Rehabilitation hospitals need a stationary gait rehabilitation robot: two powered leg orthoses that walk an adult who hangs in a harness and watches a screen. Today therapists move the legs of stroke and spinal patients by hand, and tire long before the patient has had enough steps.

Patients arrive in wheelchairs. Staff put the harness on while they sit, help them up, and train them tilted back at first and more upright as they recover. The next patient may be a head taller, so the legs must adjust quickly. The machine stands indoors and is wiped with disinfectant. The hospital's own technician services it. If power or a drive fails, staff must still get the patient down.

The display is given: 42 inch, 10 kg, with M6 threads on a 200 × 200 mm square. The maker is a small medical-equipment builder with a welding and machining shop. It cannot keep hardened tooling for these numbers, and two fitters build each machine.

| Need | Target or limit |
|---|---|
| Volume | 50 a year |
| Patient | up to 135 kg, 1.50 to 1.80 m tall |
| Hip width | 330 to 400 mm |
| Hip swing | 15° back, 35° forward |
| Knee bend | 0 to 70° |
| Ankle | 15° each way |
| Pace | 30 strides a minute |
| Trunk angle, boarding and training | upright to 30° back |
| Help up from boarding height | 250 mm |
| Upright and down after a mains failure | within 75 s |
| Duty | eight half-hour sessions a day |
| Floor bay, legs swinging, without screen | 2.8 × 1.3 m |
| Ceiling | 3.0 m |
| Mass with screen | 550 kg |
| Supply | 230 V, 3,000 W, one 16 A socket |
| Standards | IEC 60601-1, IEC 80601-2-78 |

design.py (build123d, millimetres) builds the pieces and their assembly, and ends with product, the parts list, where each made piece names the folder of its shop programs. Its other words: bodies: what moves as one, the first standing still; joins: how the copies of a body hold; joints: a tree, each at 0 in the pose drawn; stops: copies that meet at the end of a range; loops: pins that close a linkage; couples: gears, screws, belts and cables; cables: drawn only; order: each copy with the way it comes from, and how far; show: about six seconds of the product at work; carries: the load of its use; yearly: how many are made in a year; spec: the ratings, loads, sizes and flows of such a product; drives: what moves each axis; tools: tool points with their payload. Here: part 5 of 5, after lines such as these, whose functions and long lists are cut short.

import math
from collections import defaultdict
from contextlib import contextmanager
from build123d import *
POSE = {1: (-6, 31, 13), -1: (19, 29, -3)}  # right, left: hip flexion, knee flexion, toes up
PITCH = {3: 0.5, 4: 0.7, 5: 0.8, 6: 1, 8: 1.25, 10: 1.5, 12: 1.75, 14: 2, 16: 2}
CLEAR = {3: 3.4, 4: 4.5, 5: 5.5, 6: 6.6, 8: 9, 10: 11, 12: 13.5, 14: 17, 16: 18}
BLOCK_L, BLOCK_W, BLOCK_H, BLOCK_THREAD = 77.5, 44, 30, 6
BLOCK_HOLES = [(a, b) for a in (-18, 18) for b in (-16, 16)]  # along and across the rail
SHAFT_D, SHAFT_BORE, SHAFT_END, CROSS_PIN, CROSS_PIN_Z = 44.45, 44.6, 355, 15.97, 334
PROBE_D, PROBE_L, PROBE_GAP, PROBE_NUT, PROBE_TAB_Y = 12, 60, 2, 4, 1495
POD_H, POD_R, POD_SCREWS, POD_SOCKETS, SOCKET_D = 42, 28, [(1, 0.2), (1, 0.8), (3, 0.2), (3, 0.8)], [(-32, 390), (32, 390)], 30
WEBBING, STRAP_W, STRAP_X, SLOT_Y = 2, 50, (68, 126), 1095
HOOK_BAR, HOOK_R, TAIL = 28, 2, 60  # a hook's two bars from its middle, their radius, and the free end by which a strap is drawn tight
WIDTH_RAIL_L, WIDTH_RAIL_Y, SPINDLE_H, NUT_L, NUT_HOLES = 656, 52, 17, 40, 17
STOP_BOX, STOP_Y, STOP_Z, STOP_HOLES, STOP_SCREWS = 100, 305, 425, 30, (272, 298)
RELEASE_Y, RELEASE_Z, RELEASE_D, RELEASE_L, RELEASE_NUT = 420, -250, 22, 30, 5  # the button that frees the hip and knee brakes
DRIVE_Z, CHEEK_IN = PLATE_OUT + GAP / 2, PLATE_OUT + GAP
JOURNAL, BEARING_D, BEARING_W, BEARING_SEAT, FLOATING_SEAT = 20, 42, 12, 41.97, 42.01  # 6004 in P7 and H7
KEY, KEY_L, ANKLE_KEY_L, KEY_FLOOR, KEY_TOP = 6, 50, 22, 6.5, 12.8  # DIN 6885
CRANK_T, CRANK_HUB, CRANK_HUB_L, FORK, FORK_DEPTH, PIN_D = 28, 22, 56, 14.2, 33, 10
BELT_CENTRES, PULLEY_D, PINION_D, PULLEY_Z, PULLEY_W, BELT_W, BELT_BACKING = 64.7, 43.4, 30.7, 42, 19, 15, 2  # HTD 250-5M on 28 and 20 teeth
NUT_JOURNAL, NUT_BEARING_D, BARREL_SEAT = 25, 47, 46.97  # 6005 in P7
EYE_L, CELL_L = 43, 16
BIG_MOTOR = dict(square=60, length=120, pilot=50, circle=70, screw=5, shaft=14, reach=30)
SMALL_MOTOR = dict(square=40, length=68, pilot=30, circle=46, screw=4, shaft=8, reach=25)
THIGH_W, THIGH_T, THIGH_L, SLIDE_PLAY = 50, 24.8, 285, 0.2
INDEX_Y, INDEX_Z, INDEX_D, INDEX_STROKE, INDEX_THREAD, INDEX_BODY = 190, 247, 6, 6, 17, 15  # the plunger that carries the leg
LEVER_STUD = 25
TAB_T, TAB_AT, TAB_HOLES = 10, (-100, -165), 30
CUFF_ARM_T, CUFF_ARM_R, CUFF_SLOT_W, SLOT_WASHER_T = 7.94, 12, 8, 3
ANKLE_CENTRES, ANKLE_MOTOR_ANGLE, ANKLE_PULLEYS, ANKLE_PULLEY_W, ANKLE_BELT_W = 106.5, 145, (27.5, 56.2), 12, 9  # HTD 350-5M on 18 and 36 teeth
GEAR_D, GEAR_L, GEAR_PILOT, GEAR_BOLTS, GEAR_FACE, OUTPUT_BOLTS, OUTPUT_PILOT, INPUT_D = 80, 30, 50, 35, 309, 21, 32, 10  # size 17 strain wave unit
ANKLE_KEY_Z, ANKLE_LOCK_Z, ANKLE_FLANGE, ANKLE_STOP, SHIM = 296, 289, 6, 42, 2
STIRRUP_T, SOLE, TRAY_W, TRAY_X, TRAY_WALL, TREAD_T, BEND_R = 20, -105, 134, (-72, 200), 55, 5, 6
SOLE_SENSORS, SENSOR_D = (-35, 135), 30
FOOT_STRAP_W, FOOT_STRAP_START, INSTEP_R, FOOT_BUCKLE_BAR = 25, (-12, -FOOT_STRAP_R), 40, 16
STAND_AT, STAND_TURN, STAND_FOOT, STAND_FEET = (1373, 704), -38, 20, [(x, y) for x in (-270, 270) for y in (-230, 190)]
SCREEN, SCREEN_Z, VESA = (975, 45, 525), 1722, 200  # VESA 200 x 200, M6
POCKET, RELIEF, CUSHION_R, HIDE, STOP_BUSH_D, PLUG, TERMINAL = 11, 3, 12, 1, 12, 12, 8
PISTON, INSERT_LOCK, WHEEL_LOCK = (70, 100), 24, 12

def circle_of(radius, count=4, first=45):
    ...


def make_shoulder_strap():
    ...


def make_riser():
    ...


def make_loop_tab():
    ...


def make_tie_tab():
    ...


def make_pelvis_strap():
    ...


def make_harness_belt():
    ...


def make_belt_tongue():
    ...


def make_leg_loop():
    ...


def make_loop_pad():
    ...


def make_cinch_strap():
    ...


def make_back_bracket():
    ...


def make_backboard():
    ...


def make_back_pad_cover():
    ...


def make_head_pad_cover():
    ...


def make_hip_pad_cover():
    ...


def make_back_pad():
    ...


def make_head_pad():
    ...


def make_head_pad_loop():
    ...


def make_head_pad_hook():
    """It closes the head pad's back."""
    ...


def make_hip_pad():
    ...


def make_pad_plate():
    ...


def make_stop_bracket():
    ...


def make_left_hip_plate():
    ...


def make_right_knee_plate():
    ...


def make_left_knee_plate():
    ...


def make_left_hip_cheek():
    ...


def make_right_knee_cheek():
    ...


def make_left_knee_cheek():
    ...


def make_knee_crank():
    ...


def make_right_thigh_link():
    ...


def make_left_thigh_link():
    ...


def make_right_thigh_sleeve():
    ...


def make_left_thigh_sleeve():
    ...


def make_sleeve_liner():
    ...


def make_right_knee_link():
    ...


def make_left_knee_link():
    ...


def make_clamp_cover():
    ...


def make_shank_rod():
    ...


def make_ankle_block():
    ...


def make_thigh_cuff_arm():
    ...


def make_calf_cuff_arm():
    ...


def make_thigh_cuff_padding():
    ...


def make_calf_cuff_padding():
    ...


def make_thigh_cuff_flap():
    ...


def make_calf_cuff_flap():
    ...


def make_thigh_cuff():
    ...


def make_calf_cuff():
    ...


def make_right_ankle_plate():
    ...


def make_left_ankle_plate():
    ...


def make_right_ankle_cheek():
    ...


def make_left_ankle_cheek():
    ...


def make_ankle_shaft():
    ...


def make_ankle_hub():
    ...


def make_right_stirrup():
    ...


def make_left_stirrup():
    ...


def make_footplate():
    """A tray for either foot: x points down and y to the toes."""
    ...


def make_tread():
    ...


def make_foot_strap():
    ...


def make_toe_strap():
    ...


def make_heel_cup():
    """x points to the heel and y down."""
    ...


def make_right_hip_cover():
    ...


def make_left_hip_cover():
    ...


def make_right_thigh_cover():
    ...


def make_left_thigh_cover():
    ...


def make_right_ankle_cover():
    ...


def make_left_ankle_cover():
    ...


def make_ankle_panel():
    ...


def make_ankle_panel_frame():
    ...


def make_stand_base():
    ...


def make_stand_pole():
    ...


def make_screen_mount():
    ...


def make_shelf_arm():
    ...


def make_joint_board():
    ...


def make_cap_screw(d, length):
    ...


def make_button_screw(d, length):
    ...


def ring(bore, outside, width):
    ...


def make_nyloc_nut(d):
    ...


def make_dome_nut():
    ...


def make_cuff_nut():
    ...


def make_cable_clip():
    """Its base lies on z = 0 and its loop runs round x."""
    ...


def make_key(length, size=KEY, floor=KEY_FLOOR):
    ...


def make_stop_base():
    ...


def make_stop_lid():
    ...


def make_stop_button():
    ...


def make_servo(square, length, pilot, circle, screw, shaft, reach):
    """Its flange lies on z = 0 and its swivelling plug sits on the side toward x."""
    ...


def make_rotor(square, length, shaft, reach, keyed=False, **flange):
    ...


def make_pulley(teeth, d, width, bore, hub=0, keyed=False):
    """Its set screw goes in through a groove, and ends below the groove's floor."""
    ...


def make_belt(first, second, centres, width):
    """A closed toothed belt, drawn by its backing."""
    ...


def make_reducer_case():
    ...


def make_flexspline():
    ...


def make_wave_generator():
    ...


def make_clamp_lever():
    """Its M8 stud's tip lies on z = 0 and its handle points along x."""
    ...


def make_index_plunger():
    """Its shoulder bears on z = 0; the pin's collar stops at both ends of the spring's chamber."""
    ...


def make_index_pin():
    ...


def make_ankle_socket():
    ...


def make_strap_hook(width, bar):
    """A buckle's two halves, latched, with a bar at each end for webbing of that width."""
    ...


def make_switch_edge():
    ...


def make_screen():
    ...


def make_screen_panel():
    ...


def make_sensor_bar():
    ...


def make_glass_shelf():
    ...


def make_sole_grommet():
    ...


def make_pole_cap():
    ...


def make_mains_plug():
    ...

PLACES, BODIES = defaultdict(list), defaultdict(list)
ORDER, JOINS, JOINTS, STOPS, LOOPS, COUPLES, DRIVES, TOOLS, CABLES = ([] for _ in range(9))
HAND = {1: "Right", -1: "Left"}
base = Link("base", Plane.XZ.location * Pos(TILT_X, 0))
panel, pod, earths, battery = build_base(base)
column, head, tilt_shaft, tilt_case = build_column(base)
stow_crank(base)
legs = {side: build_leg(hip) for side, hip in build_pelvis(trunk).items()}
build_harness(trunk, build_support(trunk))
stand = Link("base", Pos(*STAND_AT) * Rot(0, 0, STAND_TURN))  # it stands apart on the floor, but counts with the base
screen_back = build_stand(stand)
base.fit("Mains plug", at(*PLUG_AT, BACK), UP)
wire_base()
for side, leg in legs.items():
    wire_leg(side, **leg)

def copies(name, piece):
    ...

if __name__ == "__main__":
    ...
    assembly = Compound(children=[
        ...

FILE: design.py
        *copies("Joint board", make_joint_board()),  # Joint board
        *copies("Cable clip", make_cable_clip()),  # Cable clip
        *copies("Cap screw M3x25", make_cap_screw(3, 25)),  # Cap screw M3x25
        *copies("Right thigh link", make_right_thigh_link()),  # Right thigh link
        *copies("Cap screw M6x16", make_cap_screw(6, 16)),  # Cap screw M6x16
        *copies("Cap screw M8x45", make_cap_screw(8, 45)),  # Cap screw M8x45
        *copies("Right knee plate", make_right_knee_plate()),  # Right knee plate
        *copies("Knee crank", make_knee_crank()),  # Knee crank
        *copies("Right knee cheek", make_right_knee_cheek()),  # Right knee cheek
        *copies("Right knee link", make_right_knee_link()),  # Right knee link
        *copies("Clamp cover", make_clamp_cover()),  # Clamp cover
        *copies("Button screw M4x8", make_button_screw(4, 8)),  # Button screw M4x8
        *copies("Ankle socket", make_ankle_socket()),  # Ankle socket
        *copies("Sleeve liner", make_sleeve_liner()),  # Sleeve liner
        *copies("Stop bush", ring(6.4, STOP_BUSH_D, THIGH_T + SLIDE_PLAY)),  # Stop bush
        *copies("Right thigh sleeve", make_right_thigh_sleeve()),  # Right thigh sleeve
        *copies("Cap screw M6x45", make_cap_screw(6, 45)),  # Cap screw M6x45
        *copies("Clamp lever", make_clamp_lever()),  # Clamp lever
        *copies("Index plunger", make_index_plunger()),  # Index plunger
        *copies("Index pin", make_index_pin()),  # Index pin
        *copies("Right ankle plate", make_right_ankle_plate()),  # Right ankle plate
        *copies("Ankle shaft", make_ankle_shaft()),  # Ankle shaft
        *copies("Shaft washer", ring(JOURNAL + 0.1, 26, SHIM)),  # Shaft washer
        *copies("Ankle key", make_key(ANKLE_KEY_L)),  # Ankle key
        *copies("Right ankle cheek", make_right_ankle_cheek()),  # Right ankle cheek
        *copies("Wave generator", make_wave_generator()),  # Wave generator
        *copies("Flexspline", make_flexspline()),  # Flexspline
        *copies("Reducer case", make_reducer_case()),  # Reducer case
        *copies("Servo 100 W", make_servo(**SMALL_MOTOR)),  # Servo 100 W
        *copies("Rotor 100 W", make_rotor(**SMALL_MOTOR)),  # Rotor 100 W
        *copies("Button screw M4x16", make_button_screw(4, 16)),  # Button screw M4x16
        *copies("Nyloc nut M4", make_nyloc_nut(4)),  # Nyloc nut M4
        *copies("Reducer pulley", make_pulley(36, ANKLE_PULLEYS[1], ANKLE_PULLEY_W, INPUT_D)),  # Reducer pulley
        *copies("Ankle pulley", make_pulley(18, ANKLE_PULLEYS[0], ANKLE_PULLEY_W, SMALL_MOTOR["shaft"])),  # Ankle pulley
        *copies("Ankle belt", make_belt(*ANKLE_PULLEYS[::-1], ANKLE_CENTRES, ANKLE_BELT_W)),  # Ankle belt
        *copies("Ankle hub", make_ankle_hub()),  # Ankle hub
        *copies("Ankle block", make_ankle_block()),  # Ankle block
        *copies("Shank rod", make_shank_rod()),  # Shank rod
        *copies("Cap screw M8x40", make_cap_screw(8, 40)),  # Cap screw M8x40
        *copies("Right stirrup", make_right_stirrup()),  # Right stirrup
        *copies("Footplate", make_footplate()),  # Footplate
        *copies("Heel cup", make_heel_cup()),  # Heel cup
        *copies("Switch edge", make_switch_edge()),  # Switch edge
        *copies("Button screw M6x20", make_button_screw(6, 20)),  # Button screw M6x20
        *copies("Cap screw M6x12", make_cap_screw(6, 12)),  # Cap screw M6x12
        *copies("Tread", make_tread()),  # Tread
        *copies("Sole sensor", ring(0, SENSOR_D, TREAD_T)),  # Sole sensor
        *copies("Sole grommet", make_sole_grommet()),  # Sole grommet
        *copies("Foot strap", make_foot_strap()),  # Foot strap
        *copies("Toe strap", make_toe_strap()),  # Toe strap
        *copies("Foot buckle", make_strap_hook(FOOT_STRAP_W, FOOT_BUCKLE_BAR)),  # Foot buckle
        *copies("Strap washer", ring(5.3, 15, 1.2)),  # Strap washer
        *copies("Button screw M5x16", make_button_screw(5, 16)),  # Button screw M5x16
        *copies("Dome nut", make_dome_nut()),  # Dome nut
        *copies("Rod washer", ring(CLEAR[6], 22, 2)),  # Rod washer
        *copies("Right hip cover", make_right_hip_cover()),  # Right hip cover
        *copies("Right thigh cover", make_right_thigh_cover()),  # Right thigh cover
        *copies("Right ankle cover", make_right_ankle_cover()),  # Right ankle cover
        *copies("Ankle panel", make_ankle_panel()),  # Ankle panel
        *copies("Ankle panel frame", make_ankle_panel_frame()),  # Ankle panel frame
        *copies("Pad plate", make_pad_plate()),  # Pad plate
        *copies("Hip pad", make_hip_pad()),  # Hip pad
        *copies("Hip pad cover", make_hip_pad_cover()),  # Hip pad cover
        *copies("Left hip plate", make_left_hip_plate()),  # Left hip plate
        *copies("Left hip cheek", make_left_hip_cheek()),  # Left hip cheek
        *copies("Left thigh link", make_left_thigh_link()),  # Left thigh link
        *copies("Left knee plate", make_left_knee_plate()),  # Left knee plate
        *copies("Left knee cheek", make_left_knee_cheek()),  # Left knee cheek
        *copies("Left knee link", make_left_knee_link()),  # Left knee link
        *copies("Left thigh sleeve", make_left_thigh_sleeve()),  # Left thigh sleeve
        *copies("Left ankle plate", make_left_ankle_plate()),  # Left ankle plate
        *copies("Left ankle cheek", make_left_ankle_cheek()),  # Left ankle cheek
        *copies("Left stirrup", make_left_stirrup()),  # Left stirrup
        *copies("Left hip cover", make_left_hip_cover()),  # Left hip cover
        *copies("Left thigh cover", make_left_thigh_cover()),  # Left thigh cover
        *copies("Left ankle cover", make_left_ankle_cover()),  # Left ankle cover
        *copies("Thigh cuff arm", make_thigh_cuff_arm()),  # Thigh cuff arm
        *copies("Thigh cuff", make_thigh_cuff()),  # Thigh cuff
        *copies("Thigh cuff flap", make_thigh_cuff_flap()),  # Thigh cuff flap
        *copies("Thigh cuff padding", make_thigh_cuff_padding()),  # Thigh cuff padding
        *copies("Calf cuff arm", make_calf_cuff_arm()),  # Calf cuff arm
        *copies("Calf cuff", make_calf_cuff()),  # Calf cuff
        *copies("Calf cuff flap", make_calf_cuff_flap()),  # Calf cuff flap
        *copies("Calf cuff padding", make_calf_cuff_padding()),  # Calf cuff padding
        *copies("Cuff nut", make_cuff_nut()),  # Cuff nut
        *copies("Slot washer", ring(5.3, 17, SLOT_WASHER_T)),  # Slot washer
        *copies("Stop bracket", make_stop_bracket()),  # Stop bracket
        *copies("Stop base", make_stop_base()),  # Stop base
        *copies("Stop lid", make_stop_lid()),  # Stop lid
        *copies("Stop button", make_stop_button()),  # Stop button
        *copies("Back bracket", make_back_bracket()),  # Back bracket
        *copies("Backboard", make_backboard()),  # Backboard
        *copies("Nyloc nut M6", make_nyloc_nut(6)),  # Nyloc nut M6
        *copies("Back pad", make_back_pad()),  # Back pad
        *copies("Back pad cover", make_back_pad_cover()),  # Back pad cover
        *copies("Head pad", make_head_pad()),  # Head pad
        *copies("Head pad cover", make_head_pad_cover()),  # Head pad cover
        *copies("Head pad loop", make_head_pad_loop()),  # Head pad loop
        *copies("Head pad hook", make_head_pad_hook()),  # Head pad hook
        *copies("Pelvis strap", make_pelvis_strap()),  # Pelvis strap
        *copies("Rear strap", make_shoulder_strap()),  # Rear strap
        *copies("Front strap", make_shoulder_strap()),  # Front strap
        *copies("Harness belt", make_harness_belt()),  # Harness belt
        *copies("Belt tongue", make_belt_tongue()),  # Belt tongue
        *copies("Riser", make_riser()),  # Riser
        *copies("Strap hook", make_strap_hook(STRAP_W, HOOK_BAR)),  # Strap hook
        *copies("Tie tab", make_tie_tab()),  # Tie tab
        *copies("Loop tab", make_loop_tab()),  # Loop tab
        *copies("Leg loop", make_leg_loop()),  # Leg loop
        *copies("Loop pad", make_loop_pad()),  # Loop pad
        *copies("Buckle", make_strap_hook(STRAP_W, HOOK_BAR)),  # Buckle
        *copies("Cinch strap", make_cinch_strap()),  # Cinch strap
        *copies("Stand base", make_stand_base()),  # Stand base
        *copies("Stand pole", make_stand_pole()),  # Stand pole
        *copies("Shelf arm", make_shelf_arm()),  # Shelf arm
        *copies("Screen mount", make_screen_mount()),  # Screen mount
        *copies("Pole cap", make_pole_cap()),  # Pole cap
        *copies("Stand foot", ring(0, 50, STAND_FOOT)),  # Stand foot
        *copies("Shelf pad", ring(0, 20, 12)),  # Shelf pad
        *copies("Glass shelf", make_glass_shelf()),  # Glass shelf
        *copies("Screen", make_screen()),  # Screen
        *copies("Screen panel", make_screen_panel()),  # Screen panel
        *copies("Sensor bar", make_sensor_bar()),  # Sensor bar
        *copies("Mains plug", make_mains_plug()),  # Mains plug
    ])


def made(material, finish, *names):
    """A name with {} stands for a right and a left piece."""
    names = dict.fromkeys(name.format(hand) for name in names for hand in HAND.values())
    return {name: {"folder": name.lower().replace(" ", "_"), "material": material, "finish": finish} for name in names}


def bought(name, finish, grams, *threads, **more):
    return {"bought": name, "finish": finish, "grams": grams, **({"threads": list(threads)} if threads else {}), **more}


def thread(d, start, end, male=False, pitch=None):
    return {"male": male, "d": d, "pitch": pitch or PITCH[d], "from": start, "to": end}


def tapped(d, spots, z0, z1):
    return [thread(d, (x, y, z0), (x, y, z1)) for x, y in spots]


def radial(d, outside, bore, z):
    return thread(d, (outside / 2, 0, z), (bore / 2, 0, z))


def stud(d, z0, z1, pitch=None):
    return thread(d, (0, 0, z0), (0, 0, z1), True, pitch)


WHITE, GREY, DARK = "#f1efe8", "#4b4f55", "#26272a"
STANDARDS = {"Cap screw": "ISO4762", "Button screw": "ISO7380", "Set screw": "ISO4026", "E-clip": "DIN6799", "Washer": "ISO7089", "Nyloc nut": "ISO10511"}
LIFT_RAM = "linear actuator 24 V 240 W, 10 kN, stroke 300, with load brake, safety nut, manual lowering by hexagon socket 8 at 4 mm a turn, Hall encoder and limit switches"
TILT_RAM = "linear actuator 24 V 400 W, 16 kN, stroke 95, with load brake, safety nut, manual lowering by hexagon socket 8 at 2 mm a turn, Hall encoder and limit switches"
BIG_SERVO = "servo motor 48 V 400 W, 1.27 Nm at 3000 rpm, 4500 rpm at most, frame 60, with spring-applied brake 24 V 1.6 Nm and multi-turn absolute encoder"
SMALL_SERVO = "servo motor 48 V 100 W, 0.32 Nm, 3000 rpm, frame 40, with multi-turn absolute encoder"
REDUCER = "strain wave reducer size 17, 50:1, sealed, with crossed-roller bearing and input shaft"
BALL_SCREW = "ball screw 16 x 5 with flanged nut and wipers, its end machined to M10 with two flats"
LEAD_SCREW = "lead screw set Tr16 x 4, right and left hand, with bronze block nuts"
STOP = "emergency stop palm switch, latching, 2 NC contacts 24 V, in its box"
RELEASE = "guarded push button 22 mm, momentary, 1 NO contact 24 V 3 A"
PLUNGER = "spring-loaded index plunger M10, hardened pin 6, stroke 6, with knob"
PILLOW = "pillow block bearing UCP209-28"
DISPLAY = "42 inch display 24 V 90 W, VESA 200"

PIECES = {
    **made("mild steel S235", WHITE + " paint", "Base runner", "Base cross tube", "Rear cross tube", "Foot pad", "Mast bed", "Mast foot", "Mast", "Rail plate", "Casing post", "Lug", "Pod plate", "Pod tab", "Upright", "Bridge tube", "Shell stay", "Slide plate", "Bearing pad", "Head plate", "Battery tray", "Sensor tab"),
    **made("mild steel S235", DARK + " paint", "Back bracket"),
    **made("mild steel S235", "#d9dadc paint", "Stand base", "Stand pole", "Screen mount", "Shelf arm"),
    **made("mild steel S235", "zinc steel", "Electrical plate", "Torque arm"),
    **made("steel C45", "blackened steel", "Crank pin", "Nut sleeve", "Ankle hub", "Crank spacer"),
    **made("alloy steel 42CrMo4", "blackened steel", "Clevis pin", "Pivot shaft", "Ankle shaft"),  # bar as sold, quenched and tempered
    **made("structural steel S355", "blackened steel", "Tilt shaft", "Tilt lever", "Recline sector"),
    **made("structural steel S355", WHITE + " paint", "Tilt hub"),
    **made("brass C360", "brass", "Magnet cup"),
    **made("stainless steel 304", "stainless steel", "Overhead tube", "Strap hanger"),
    **made("aluminium 5052-H32", "aluminium", "Thigh cuff arm", "Clamp cover"),
    **made("aluminium 5052-H32", DARK + " anodised aluminium", "Calf cuff arm"),
    **made("aluminium 6061-T6", "aluminium", "Lower bar", "Upper bar", "Top bar", "Pad plate", "{} hip cheek", "{} knee cheek", "{} ankle cheek", "Pillar", "Motor mount", "{} thigh link", "{} thigh sleeve", "{} knee link", "{} stirrup"),
    **made("aluminium 6061-T6", DARK + " anodised aluminium", "Pelvis beam", "Beam end", "Carriage", "Hip beam", "Stop bracket", "{} hip plate", "{} knee plate", "{} ankle plate", "Ankle block"),
    **made("aluminium 7075-T6", "aluminium", "Hip crank", "Knee crank", "Barrel", "Shank rod"),
    **made("aluminium 5052-H32", WHITE + " paint", "Hood"),
    **made("aluminium 5052-H32", DARK + " paint", "Backboard", "Heel cup"),
    **made("aluminium 5052-H32", GREY + " paint", "Footplate"),

    **made("ABS V0", "#9fa3a3 plastic", "Plinth shell", "Side panel"),
    **made("ABS V0", WHITE + " plastic", "Casing shell", "{} column shell", "{} column cap", "{} head shell", "Pod shell"),
    **made("ABS", GREY + " plastic", "{} hip cover", "{} thigh cover", "{} ankle cover", "Ankle panel frame"),
    **made("ABS", "black plastic", "Ankle panel"),
    **made("acrylic", "#cfd0d4 plastic", "Badge"),
    **made("acetal (POM)", "white plastic", "Sleeve liner"),
    **made("foam", "grey rubber", "Back pad", "Head pad", "Hip pad"),  # foam rubber
    **made("foam", "black rubber", "Thigh cuff padding", "Calf cuff padding", "Loop pad"),  # closed-cell foam rubber, which wipes clean
    **made("leather", "#7f8bb0 leather", "Back pad cover", "Head pad cover"),
    **made("leather", DARK + " leather", "Hip pad cover"),
    **made("fabric", "#7f8bb0 fabric", "Head pad loop", "Head pad hook"),  # hook-and-loop sheet
    **made("rubber", "black rubber", "Tread"),
    **made("fabric", "black fabric", "Harness belt", "Belt tongue", "Riser", "Leg loop", "Loop tab", "Tie tab", "Pelvis strap", "Cinch strap", "Thigh cuff", "Calf cuff", "Thigh cuff flap", "Calf cuff flap", "Foot strap", "Toe strap"),
    **made("FR4", "green", "Joint board"),
    "Rear strap": {"folder": "shoulder_strap", "material": "fabric", "finish": "black fabric"},
    "Front strap": {"folder": "shoulder_strap", "material": "fabric", "finish": "#b3121f fabric"},
    **{name: {"bought": name.replace(kind, standard), "finish": "zinc steel"} for name in PLACES for kind, standard in STANDARDS.items() if name.startswith(kind)},
    **{f"Bearing {size} {part}": {"bought": f"BEARING {size}"} for size in (6004, 6005) for part in ("inner", "outer")},
    **{f"Dowel {d}x{length}": bought(f"hardened dowel pin ISO 8734, {d} m6 x {length}", "steel", grams) for d, length, grams in ((6, 16, 3.5), (10, 20, 12), (10, 22, 13), (10, 90, 55), (16, 70, 110))},
    "Dome nut": {"bought": "DIN1587 M5"},
    "Foot nut": {"bought": "ISO4035 M16"},
    "Shaft nut": {"bought": "ISO4035 M16x1.5"},
    "Encoder magnet": {"bought": "MAGNET 6x3"},  # magnetised across its diameter
    "Lock nut": bought("bearing lock nut KM5, M25 x 1.5", "steel", 25, thread(25, (0, 0, 0), (0, 0, 7), pitch=1.5)),
    "Key": bought("parallel key DIN 6885 A 6 x 6 x 50", "steel", 14),
    "Motor key": bought("parallel key DIN 6885 A 5 x 5 x 16", "steel", 3),
    "Ankle key": bought("parallel key DIN 6885 A 6 x 6 x 22", "steel", 6),
    "Cuff nut": bought("flat-headed tee nut M5, flange 17, barrel 6.5 x 3.5", "stainless steel", 2.5, *tapped(5, [(0, 0)], -3.5, 1.2)),
    "Slot washer": bought("heavy washer for slots, 5.3 x 17 x 3", "stainless steel", 5),
    "Cable clip": bought("self-adhesive cable saddle with a releasable loop", "black plastic", 5, material="PA6"),
    "Flanged bush": bought("flanged sintered bronze bush 10 x 14 x 12", "bronze", 7, material="sintered bronze"),
    "Guide bush": bought("flanged PTFE-lined plain bush 8 x 10 x 5.5", "bronze", 2, material="sintered bronze"),
    "Guide rod": bought("hardened and ground shaft 8 h6 x 130, ends chamfered", "steel", 51),
    "Stop bush": bought("steel spacer 12 x 6.4 x 25", "steel", 15),
    "Strap washer": bought("large washer DIN 9021 M5, 15 x 1.2", "stainless steel", 1.5),
    "Shim ring": bought("shim ring DIN 988 10 x 16 x 0.5, or from 0.1 to 1.2 as measured at assembly", "steel", 0.5),
    "Shaft washer": bought("steel support washer 20 x 26 x 2", "steel", 3),
    "Rod washer": bought("large washer DIN 440 M6, 22 x 2", "stainless steel", 5),
    "Board spacer": bought("nylon spacer 6 x 3.2 x 15", "white plastic", 0.3, material="PA6"),
    "Shell spacer": bought("ABS spacer 20 x 5.5 x 52", "white plastic", 15, material="ABS"),
    "Casing spacer": bought("ABS spacer 20 x 5.5 x 35", "white plastic", 10, material="ABS"),
    "Levelling foot": bought("levelling foot 80, M16 x 50, 15 kN", "zinc steel", 480, stud(16, 20, 70)),
    "Tube plug": bought("ribbed rubber plug for 3 inch square tube", "light grey rubber", 55, material="rubber EPDM"),
    "Lift rail": bought("profile guide rail HGR20 x 760", "steel", 1680),
    "Width rail": bought("profile guide rail HGR20 x 656", "steel", 1450),
    "Rail block": bought("linear ball guide block HGH20CA", "steel", 300, *tapped(5, BLOCK_HOLES, BLOCK_H, BLOCK_H - BLOCK_THREAD)),
    "Lift actuator": bought(LIFT_RAM, "light grey plastic", 4600),
    "Lift actuator rod": bought(LIFT_RAM, "stainless steel", 1100),
    "Tilt actuator": bought(TILT_RAM, "aluminium", 6800),
    "Tilt actuator rod": bought(TILT_RAM, "stainless steel", 1500),
    "Pillow block": bought(PILLOW, "#35508a paint", 1600, material="cast iron"),
    "Pillow insert": bought(PILLOW, "steel", 650, radial(8, 57, SHAFT_D, INSERT_LOCK)),
    "Servo drive": bought("servo drive 48 V, 10 A, 20 A peak, CANopen, with safe torque off and 24 V brake output", "black plastic", 350),
    "Controller": bought("industrial PC and motion controller 24 V 40 W", "aluminium", 1200),
    "Actuator driver": bought("two-channel DC motor driver 24 V, 2 x 20 A, with a hard-wired enable input for each direction", "black plastic", 300),
    "Safety relay": bought("configurable safety relay 24 V, 6 two-channel inputs, 5 safe outputs, with feedback loop", "yellow plastic", 350),
    "Edge relay": bought("safety relay 24 V for two switch edge loops with 8k2 resistors, two-channel output", "yellow plastic", 180),
    "Contactor": bought("DC contactor, 2 poles 100 A, with mirror contact, coil 24 V", "light grey plastic", 900),
    "Backup unit": bought("uninterruptible DC supply 24 V 25 A with charger and deep-discharge guard", "aluminium", 550),
    "Battery": bought("sealed lead-acid battery module 24 V 7 Ah with 30 A fuse", "dark grey paint", 5200),
    "Diode block": bought("fused diode module 24 V, 4 x 1 A", "light grey plastic", 60),
    "Release switch": bought(RELEASE, "black plastic", 25, stud(RELEASE_D, -RELEASE_L, 0, 1)),
    "Release button": bought(RELEASE, "#f0b41c plastic", 5),
    "Release nut": bought("ring nut M22 x 1", "black plastic", 2, thread(RELEASE_D, (0, 0, 0), (0, 0, RELEASE_NUT), pitch=1)),
    "Recline sensor": bought("fail-safe inductive sensor M12 x 1, 24 V, range 4 mm, two-channel output", "stainless steel", 30, stud(PROBE_D, 10 - PROBE_L, 0, 1)),
    "Sensor nut": bought("thin hexagon nut M12 x 1, 17 across flats", "stainless steel", 4, thread(PROBE_D, (0, 0, 0), (0, 0, PROBE_NUT), pitch=1)),
    "Hand crank": bought("hand crank with hexagon key 8, shank 300, throw 80", "zinc steel", 280),
    "Crank clip": bought("spring steel tool clip for a 10 mm shank, screwed on", "zinc steel", 3, material="spring steel", flexible=True),
    "Blanking plug": bought("rubber blanking plug for an 11 hole", "light grey rubber", 1, material="rubber"),
    "Motor supply": bought("medical power supply 230 V to 48 V 2000 W", "aluminium", 3400),
    "Capacitor buffer": bought("supercapacitor buffer 48 V, 5 F, 80 A, with precharge and fuse", "aluminium", 900),
    "Logic supply": bought("medical power supply 230 V to 24 V 600 W", "aluminium", 750),
    "Brake chopper": bought("shunt regulator 48 V with 150 W braking resistor", "aluminium", 400),
    "Mains inlet": bought("mains inlet unit 230 V with locking C20 socket, filter, inrush limiter, two-pole switch and 16 A fuses", "zinc steel", 400),
    "Transformer": bought("encased medical isolating transformer 230 V 3000 VA with thermal fuse", "dark grey paint", 21000),
    "Pod socket": bought("round metal panel socket M30, for the hand pendant and the foot switch", "chrome", 150, stud(SOCKET_D, -25, 0, 1.5)),
    "Socket nut": bought("ring nut of the panel socket, M30 x 1.5", "chrome", 15, thread(SOCKET_D, (0, 0, 0), (0, 0, 5), pitch=1.5)),
    "Width screw": bought(LEAD_SCREW, "steel", 1400),
    **{f"{hand} width nut": bought(LEAD_SCREW, "bronze", 320, *(thread(5, (BLOCK_H - SPINDLE_H, y, 0), (BLOCK_H - SPINDLE_H - 10, y, 0)) for y in (-NUT_HOLES, NUT_HOLES))) for hand in HAND.values()},
    "Handwheel": bought("star knob 63, bore 10, with steel hub", "black plastic", 90, radial(4, 24, PIN_D, WHEEL_LOCK)),
    "Stop base": bought(STOP, "black plastic", 170, *tapped(5, [(-STOP_HOLES, 0), (STOP_HOLES, 0)], 0, 12)),
    "Stop lid": bought(STOP, "#f0b41c plastic", 80),
    "Stop button": bought(STOP, "#d3161c plastic", 70),
    "Servo 400 W": bought(BIG_SERVO, "black paint", 1300),
    "Rotor 400 W": bought(BIG_SERVO, "steel", 320),
    "Servo 100 W": bought(SMALL_SERVO, "black paint", 330),
    "Rotor 100 W": bought(SMALL_SERVO, "steel", 90),
    "Nut pulley": bought("timing pulley HTD 5M-15, 28 teeth, bore 25", "aluminium", 55, radial(4, PULLEY_D, NUT_JOURNAL, PULLEY_W / 2)),
    "Motor pulley": bought("timing pulley HTD 5M-15, 20 teeth, bore 14 with keyway", "aluminium", 28, radial(4, PINION_D, BIG_MOTOR["shaft"], PULLEY_W / 2)),
    "Ankle pulley": bought("timing pulley HTD 5M-9, 18 teeth, bore 8", "aluminium", 16, radial(4, ANKLE_PULLEYS[0], SMALL_MOTOR["shaft"], ANKLE_PULLEY_W / 2)),
    "Reducer pulley": bought("timing pulley HTD 5M-9, 36 teeth, bore 10", "aluminium", 75, radial(4, ANKLE_PULLEYS[1], INPUT_D, ANKLE_PULLEY_W / 2)),
    "Screw belt": bought("timing belt HTD 250-5M-15", "black rubber", 16, material="rubber CR"),
    "Ankle belt": bought("timing belt HTD 350-5M-9", "black rubber", 12, material="rubber CR"),
    "Ball nut": bought(BALL_SCREW, "steel", 190),
    "Ball screw": bought(BALL_SCREW, "steel", 190, stud(10, -10, 0)),
    "Load cell": bought("in-line load cell 5 kN, 350 ohm, M10", "stainless steel", 60, stud(10, -14, 0), *tapped(10, [(0, 0)], CELL_L, CELL_L - 11)),
    "Rod end": bought("rod end bearing, bore 10, female M10", "steel", 70, *tapped(10, [(0, 0)], EYE_L, EYE_L - 17)),
    "Reducer case": bought(REDUCER, "steel", 480, *tapped(4, circle_of(GEAR_BOLTS), CHEEK_IN, CHEEK_IN - 10)),
    "Flexspline": bought(REDUCER, "steel", 300, *tapped(4, circle_of(OUTPUT_BOLTS), GEAR_FACE, GEAR_FACE + 8)),
    "Wave generator": bought(REDUCER, "steel", 100),
    "Clamp lever": bought("adjustable clamping lever, screw M8 x 25 with brass tip", "black plastic", 60, stud(8, 0, LEVER_STUD)),
    "Index plunger": bought(PLUNGER, "zinc steel", 17, stud(10, -INDEX_THREAD, 0)),
    "Index pin": bought(PLUNGER, "blackened steel", 13),
    "Ankle socket": bought("keyed connector block for motor, encoder and sensor leads", "white plastic", 60, *tapped(4, [(0, -TAB_HOLES), (0, TAB_HOLES)], 0, -8)),
    "Sole sensor": bought("flat force sensor 30 x 5, 1 kN, amplified", "stainless steel", 20),
    "Buckle": bought("quick-release harness buckle for 50 webbing, adjustable at both ends, 9 kN", "blackened steel", 120),
    "Strap hook": bought("quick-release harness buckle with length adjuster for 50 webbing, 9 kN", "stainless steel", 110),
    "Foot buckle": bought("side-release buckle for 25 webbing, adjustable at both ends", "black plastic", 8, material="acetal (POM)"),
    "Switch edge": bought("self-adhesive safety switch edge 20 x 14 x 272, 24 V, with 8k2 monitoring resistor", "black rubber", 55, material="rubber EPDM"),
    "Screen": bought(DISPLAY, "black plastic", 7500, *tapped(6, [(x * VESA / 2, y * VESA / 2) for x in (-1, 1) for y in (-1, 1)], 0, 12)),
    "Screen panel": bought(DISPLAY, "#c9cfc4 plastic", 2500),
    "Sensor bar": bought("USB depth camera bar 5 V with adhesive foot", "grey plastic", 550),
    "Glass shelf": bought("toughened glass shelf 8 mm, edges ground", "clear", 1050, material="glass"),
    "Loom grommet": bought("rubber grommet for a 35 hole", "black rubber", 5, material="rubber"),
    "Stop grommet": bought("rubber grommet for a 13 hole", "black rubber", 1, material="rubber"),
    "Leg grommet": bought("split rubber membrane grommet for a 32 hole", "black rubber", 4, material="rubber"),
    "Sole grommet": bought("rubber grommet for a 9 hole", "black rubber", 0.5, material="rubber"),
    "Earth lug": bought("crimp ring lug M4 for the earth wire, 2.5 mm2", "tin", 2, material="copper"),
    "Toothed lock washer": bought("toothed lock washer DIN 6798 A 4.3", "zinc steel", 0.4),
    "Pole cap": bought("ribbed rubber plug for 4 inch round tube", "light grey rubber", 60, material="rubber EPDM"),
    "Mains plug": bought("earthed mains plug CEE 7/7, 230 V 16 A", "black plastic", 50),
    "Shelf pad": bought("self-adhesive rubber pad 20 x 12", "grey rubber", 4, material="rubber"),
    "Stand foot": bought("self-adhesive rubber foot 50 x 20", "black rubber", 45, material="rubber"),
}


def stride(right, left):
    """One phase of the gait, from each leg's hip, knee and ankle angles."""
    angles = {f"{HAND[side].lower()} {part}": angle - drawn for side, pose in ((1, right), (-1, left)) for part, angle, drawn in zip(("hip", "knee", "ankle"), pose, POSE[side])}
    return {"move": angles, "seconds": 0.4}


GAIT = [(-14, 38, -14), (16, 66, 2), (34, 24, 6), (26, 6, -4), (8, 10, 6), (-12, 8, 14)]  # toe-off, swing, reach, heel strike, stance, heel-off

product = {
    "name": "Gait rehabilitation robot",
    "yearly": 50,
    "pieces": PIECES,
    "bodies": dict(BODIES),
    "joins": JOINS,  # every thread on head and legs without a nylon insert is set with threadlocker, which is not listed
    "joints": JOINTS,
    "stops": STOPS,
    "loops": LOOPS,
    "couples": COUPLES,
    "drives": DRIVES,
    "tools": TOOLS,
    # 230 V, 16 A: cord > Mains inlet (switch, fuses, filter, one earth wire each to the electrical plate and the frame) > Transformer > both supplies. No mains leaves the base.
    # 48 V, 42 A, and 70 A for half a second: Motor supply > Capacitor buffer > both Contactors in series (100 A) > Brake chopper and six Servo drives (20 A peak each) > one hybrid cable to each motor for power, encoder and brake (limited to 15 A at 400 W, 5 A at 100 W).
    # 24 V, 25 A: Logic supply > Backup unit with its Battery > Controller, Screen, Safety relay with the Recline sensor, and Edge relay with the switch edges;
    #   through the second poles of both Contactors > Actuator driver > lift or tilt actuator (10 and 17 A, one at a time), and > the Servo drives' brake outputs > hip and knee brakes (0.3 A each).
    # 5 V, 0.5 A: Controller > sensor cables > hip and knee Joint boards (angle, load cell) and the ankle socket (two sole sensors).
    # Stop: both palm buttons and the Edge relay, two channels each > Safety relay > both Contactors' coils, the Servo drives' safe torque off and the Actuator driver's enables; all brakes then hold. The mirror contacts bar a restart if a pole has welded.
    # Edges: each foot's two switch edges in one monitored loop > ankle socket > a cable of their own > Edge relay. While one stays pressed, a restart enables only the actuators' outward stroke, which lifts and reclines.
    # Interlock: Recline sensor > Safety relay, which keeps the six Servo drives in safe torque off under 10 degrees of recline, where a stride would reach the casing.
    # Rescue: when the mains fails, the Battery runs lift and tilt from the pendant (upright and down in 57 s, on 0.3 of its 7 Ah). When a drive fails, the Hand crank does it (48 and 75 turns).
    #   Backup unit > Release switch > Diode block > hip and knee brakes frees the legs while the button is held, whatever the Controller, drives and Contactors do.
    "cables": CABLES,
    "order": ORDER,
    "show": [
        {"move": {"lift": -160, "tilt": 20}, "seconds": 1},
        {"move": {"lift": 0, "tilt": 0}, "seconds": 1},
        *(stride(GAIT[k % 6], GAIT[(k + 3) % 6]) for k in range(12)),
    ],
    "carries": [{"on": ["Strap hanger-1"], "newtons": 1350}],
    "spec": {"grams": 470000, "volts": 230, "watts": 3000},  # the mass is an estimate: 430 kg and 40 kg of screen stand
}
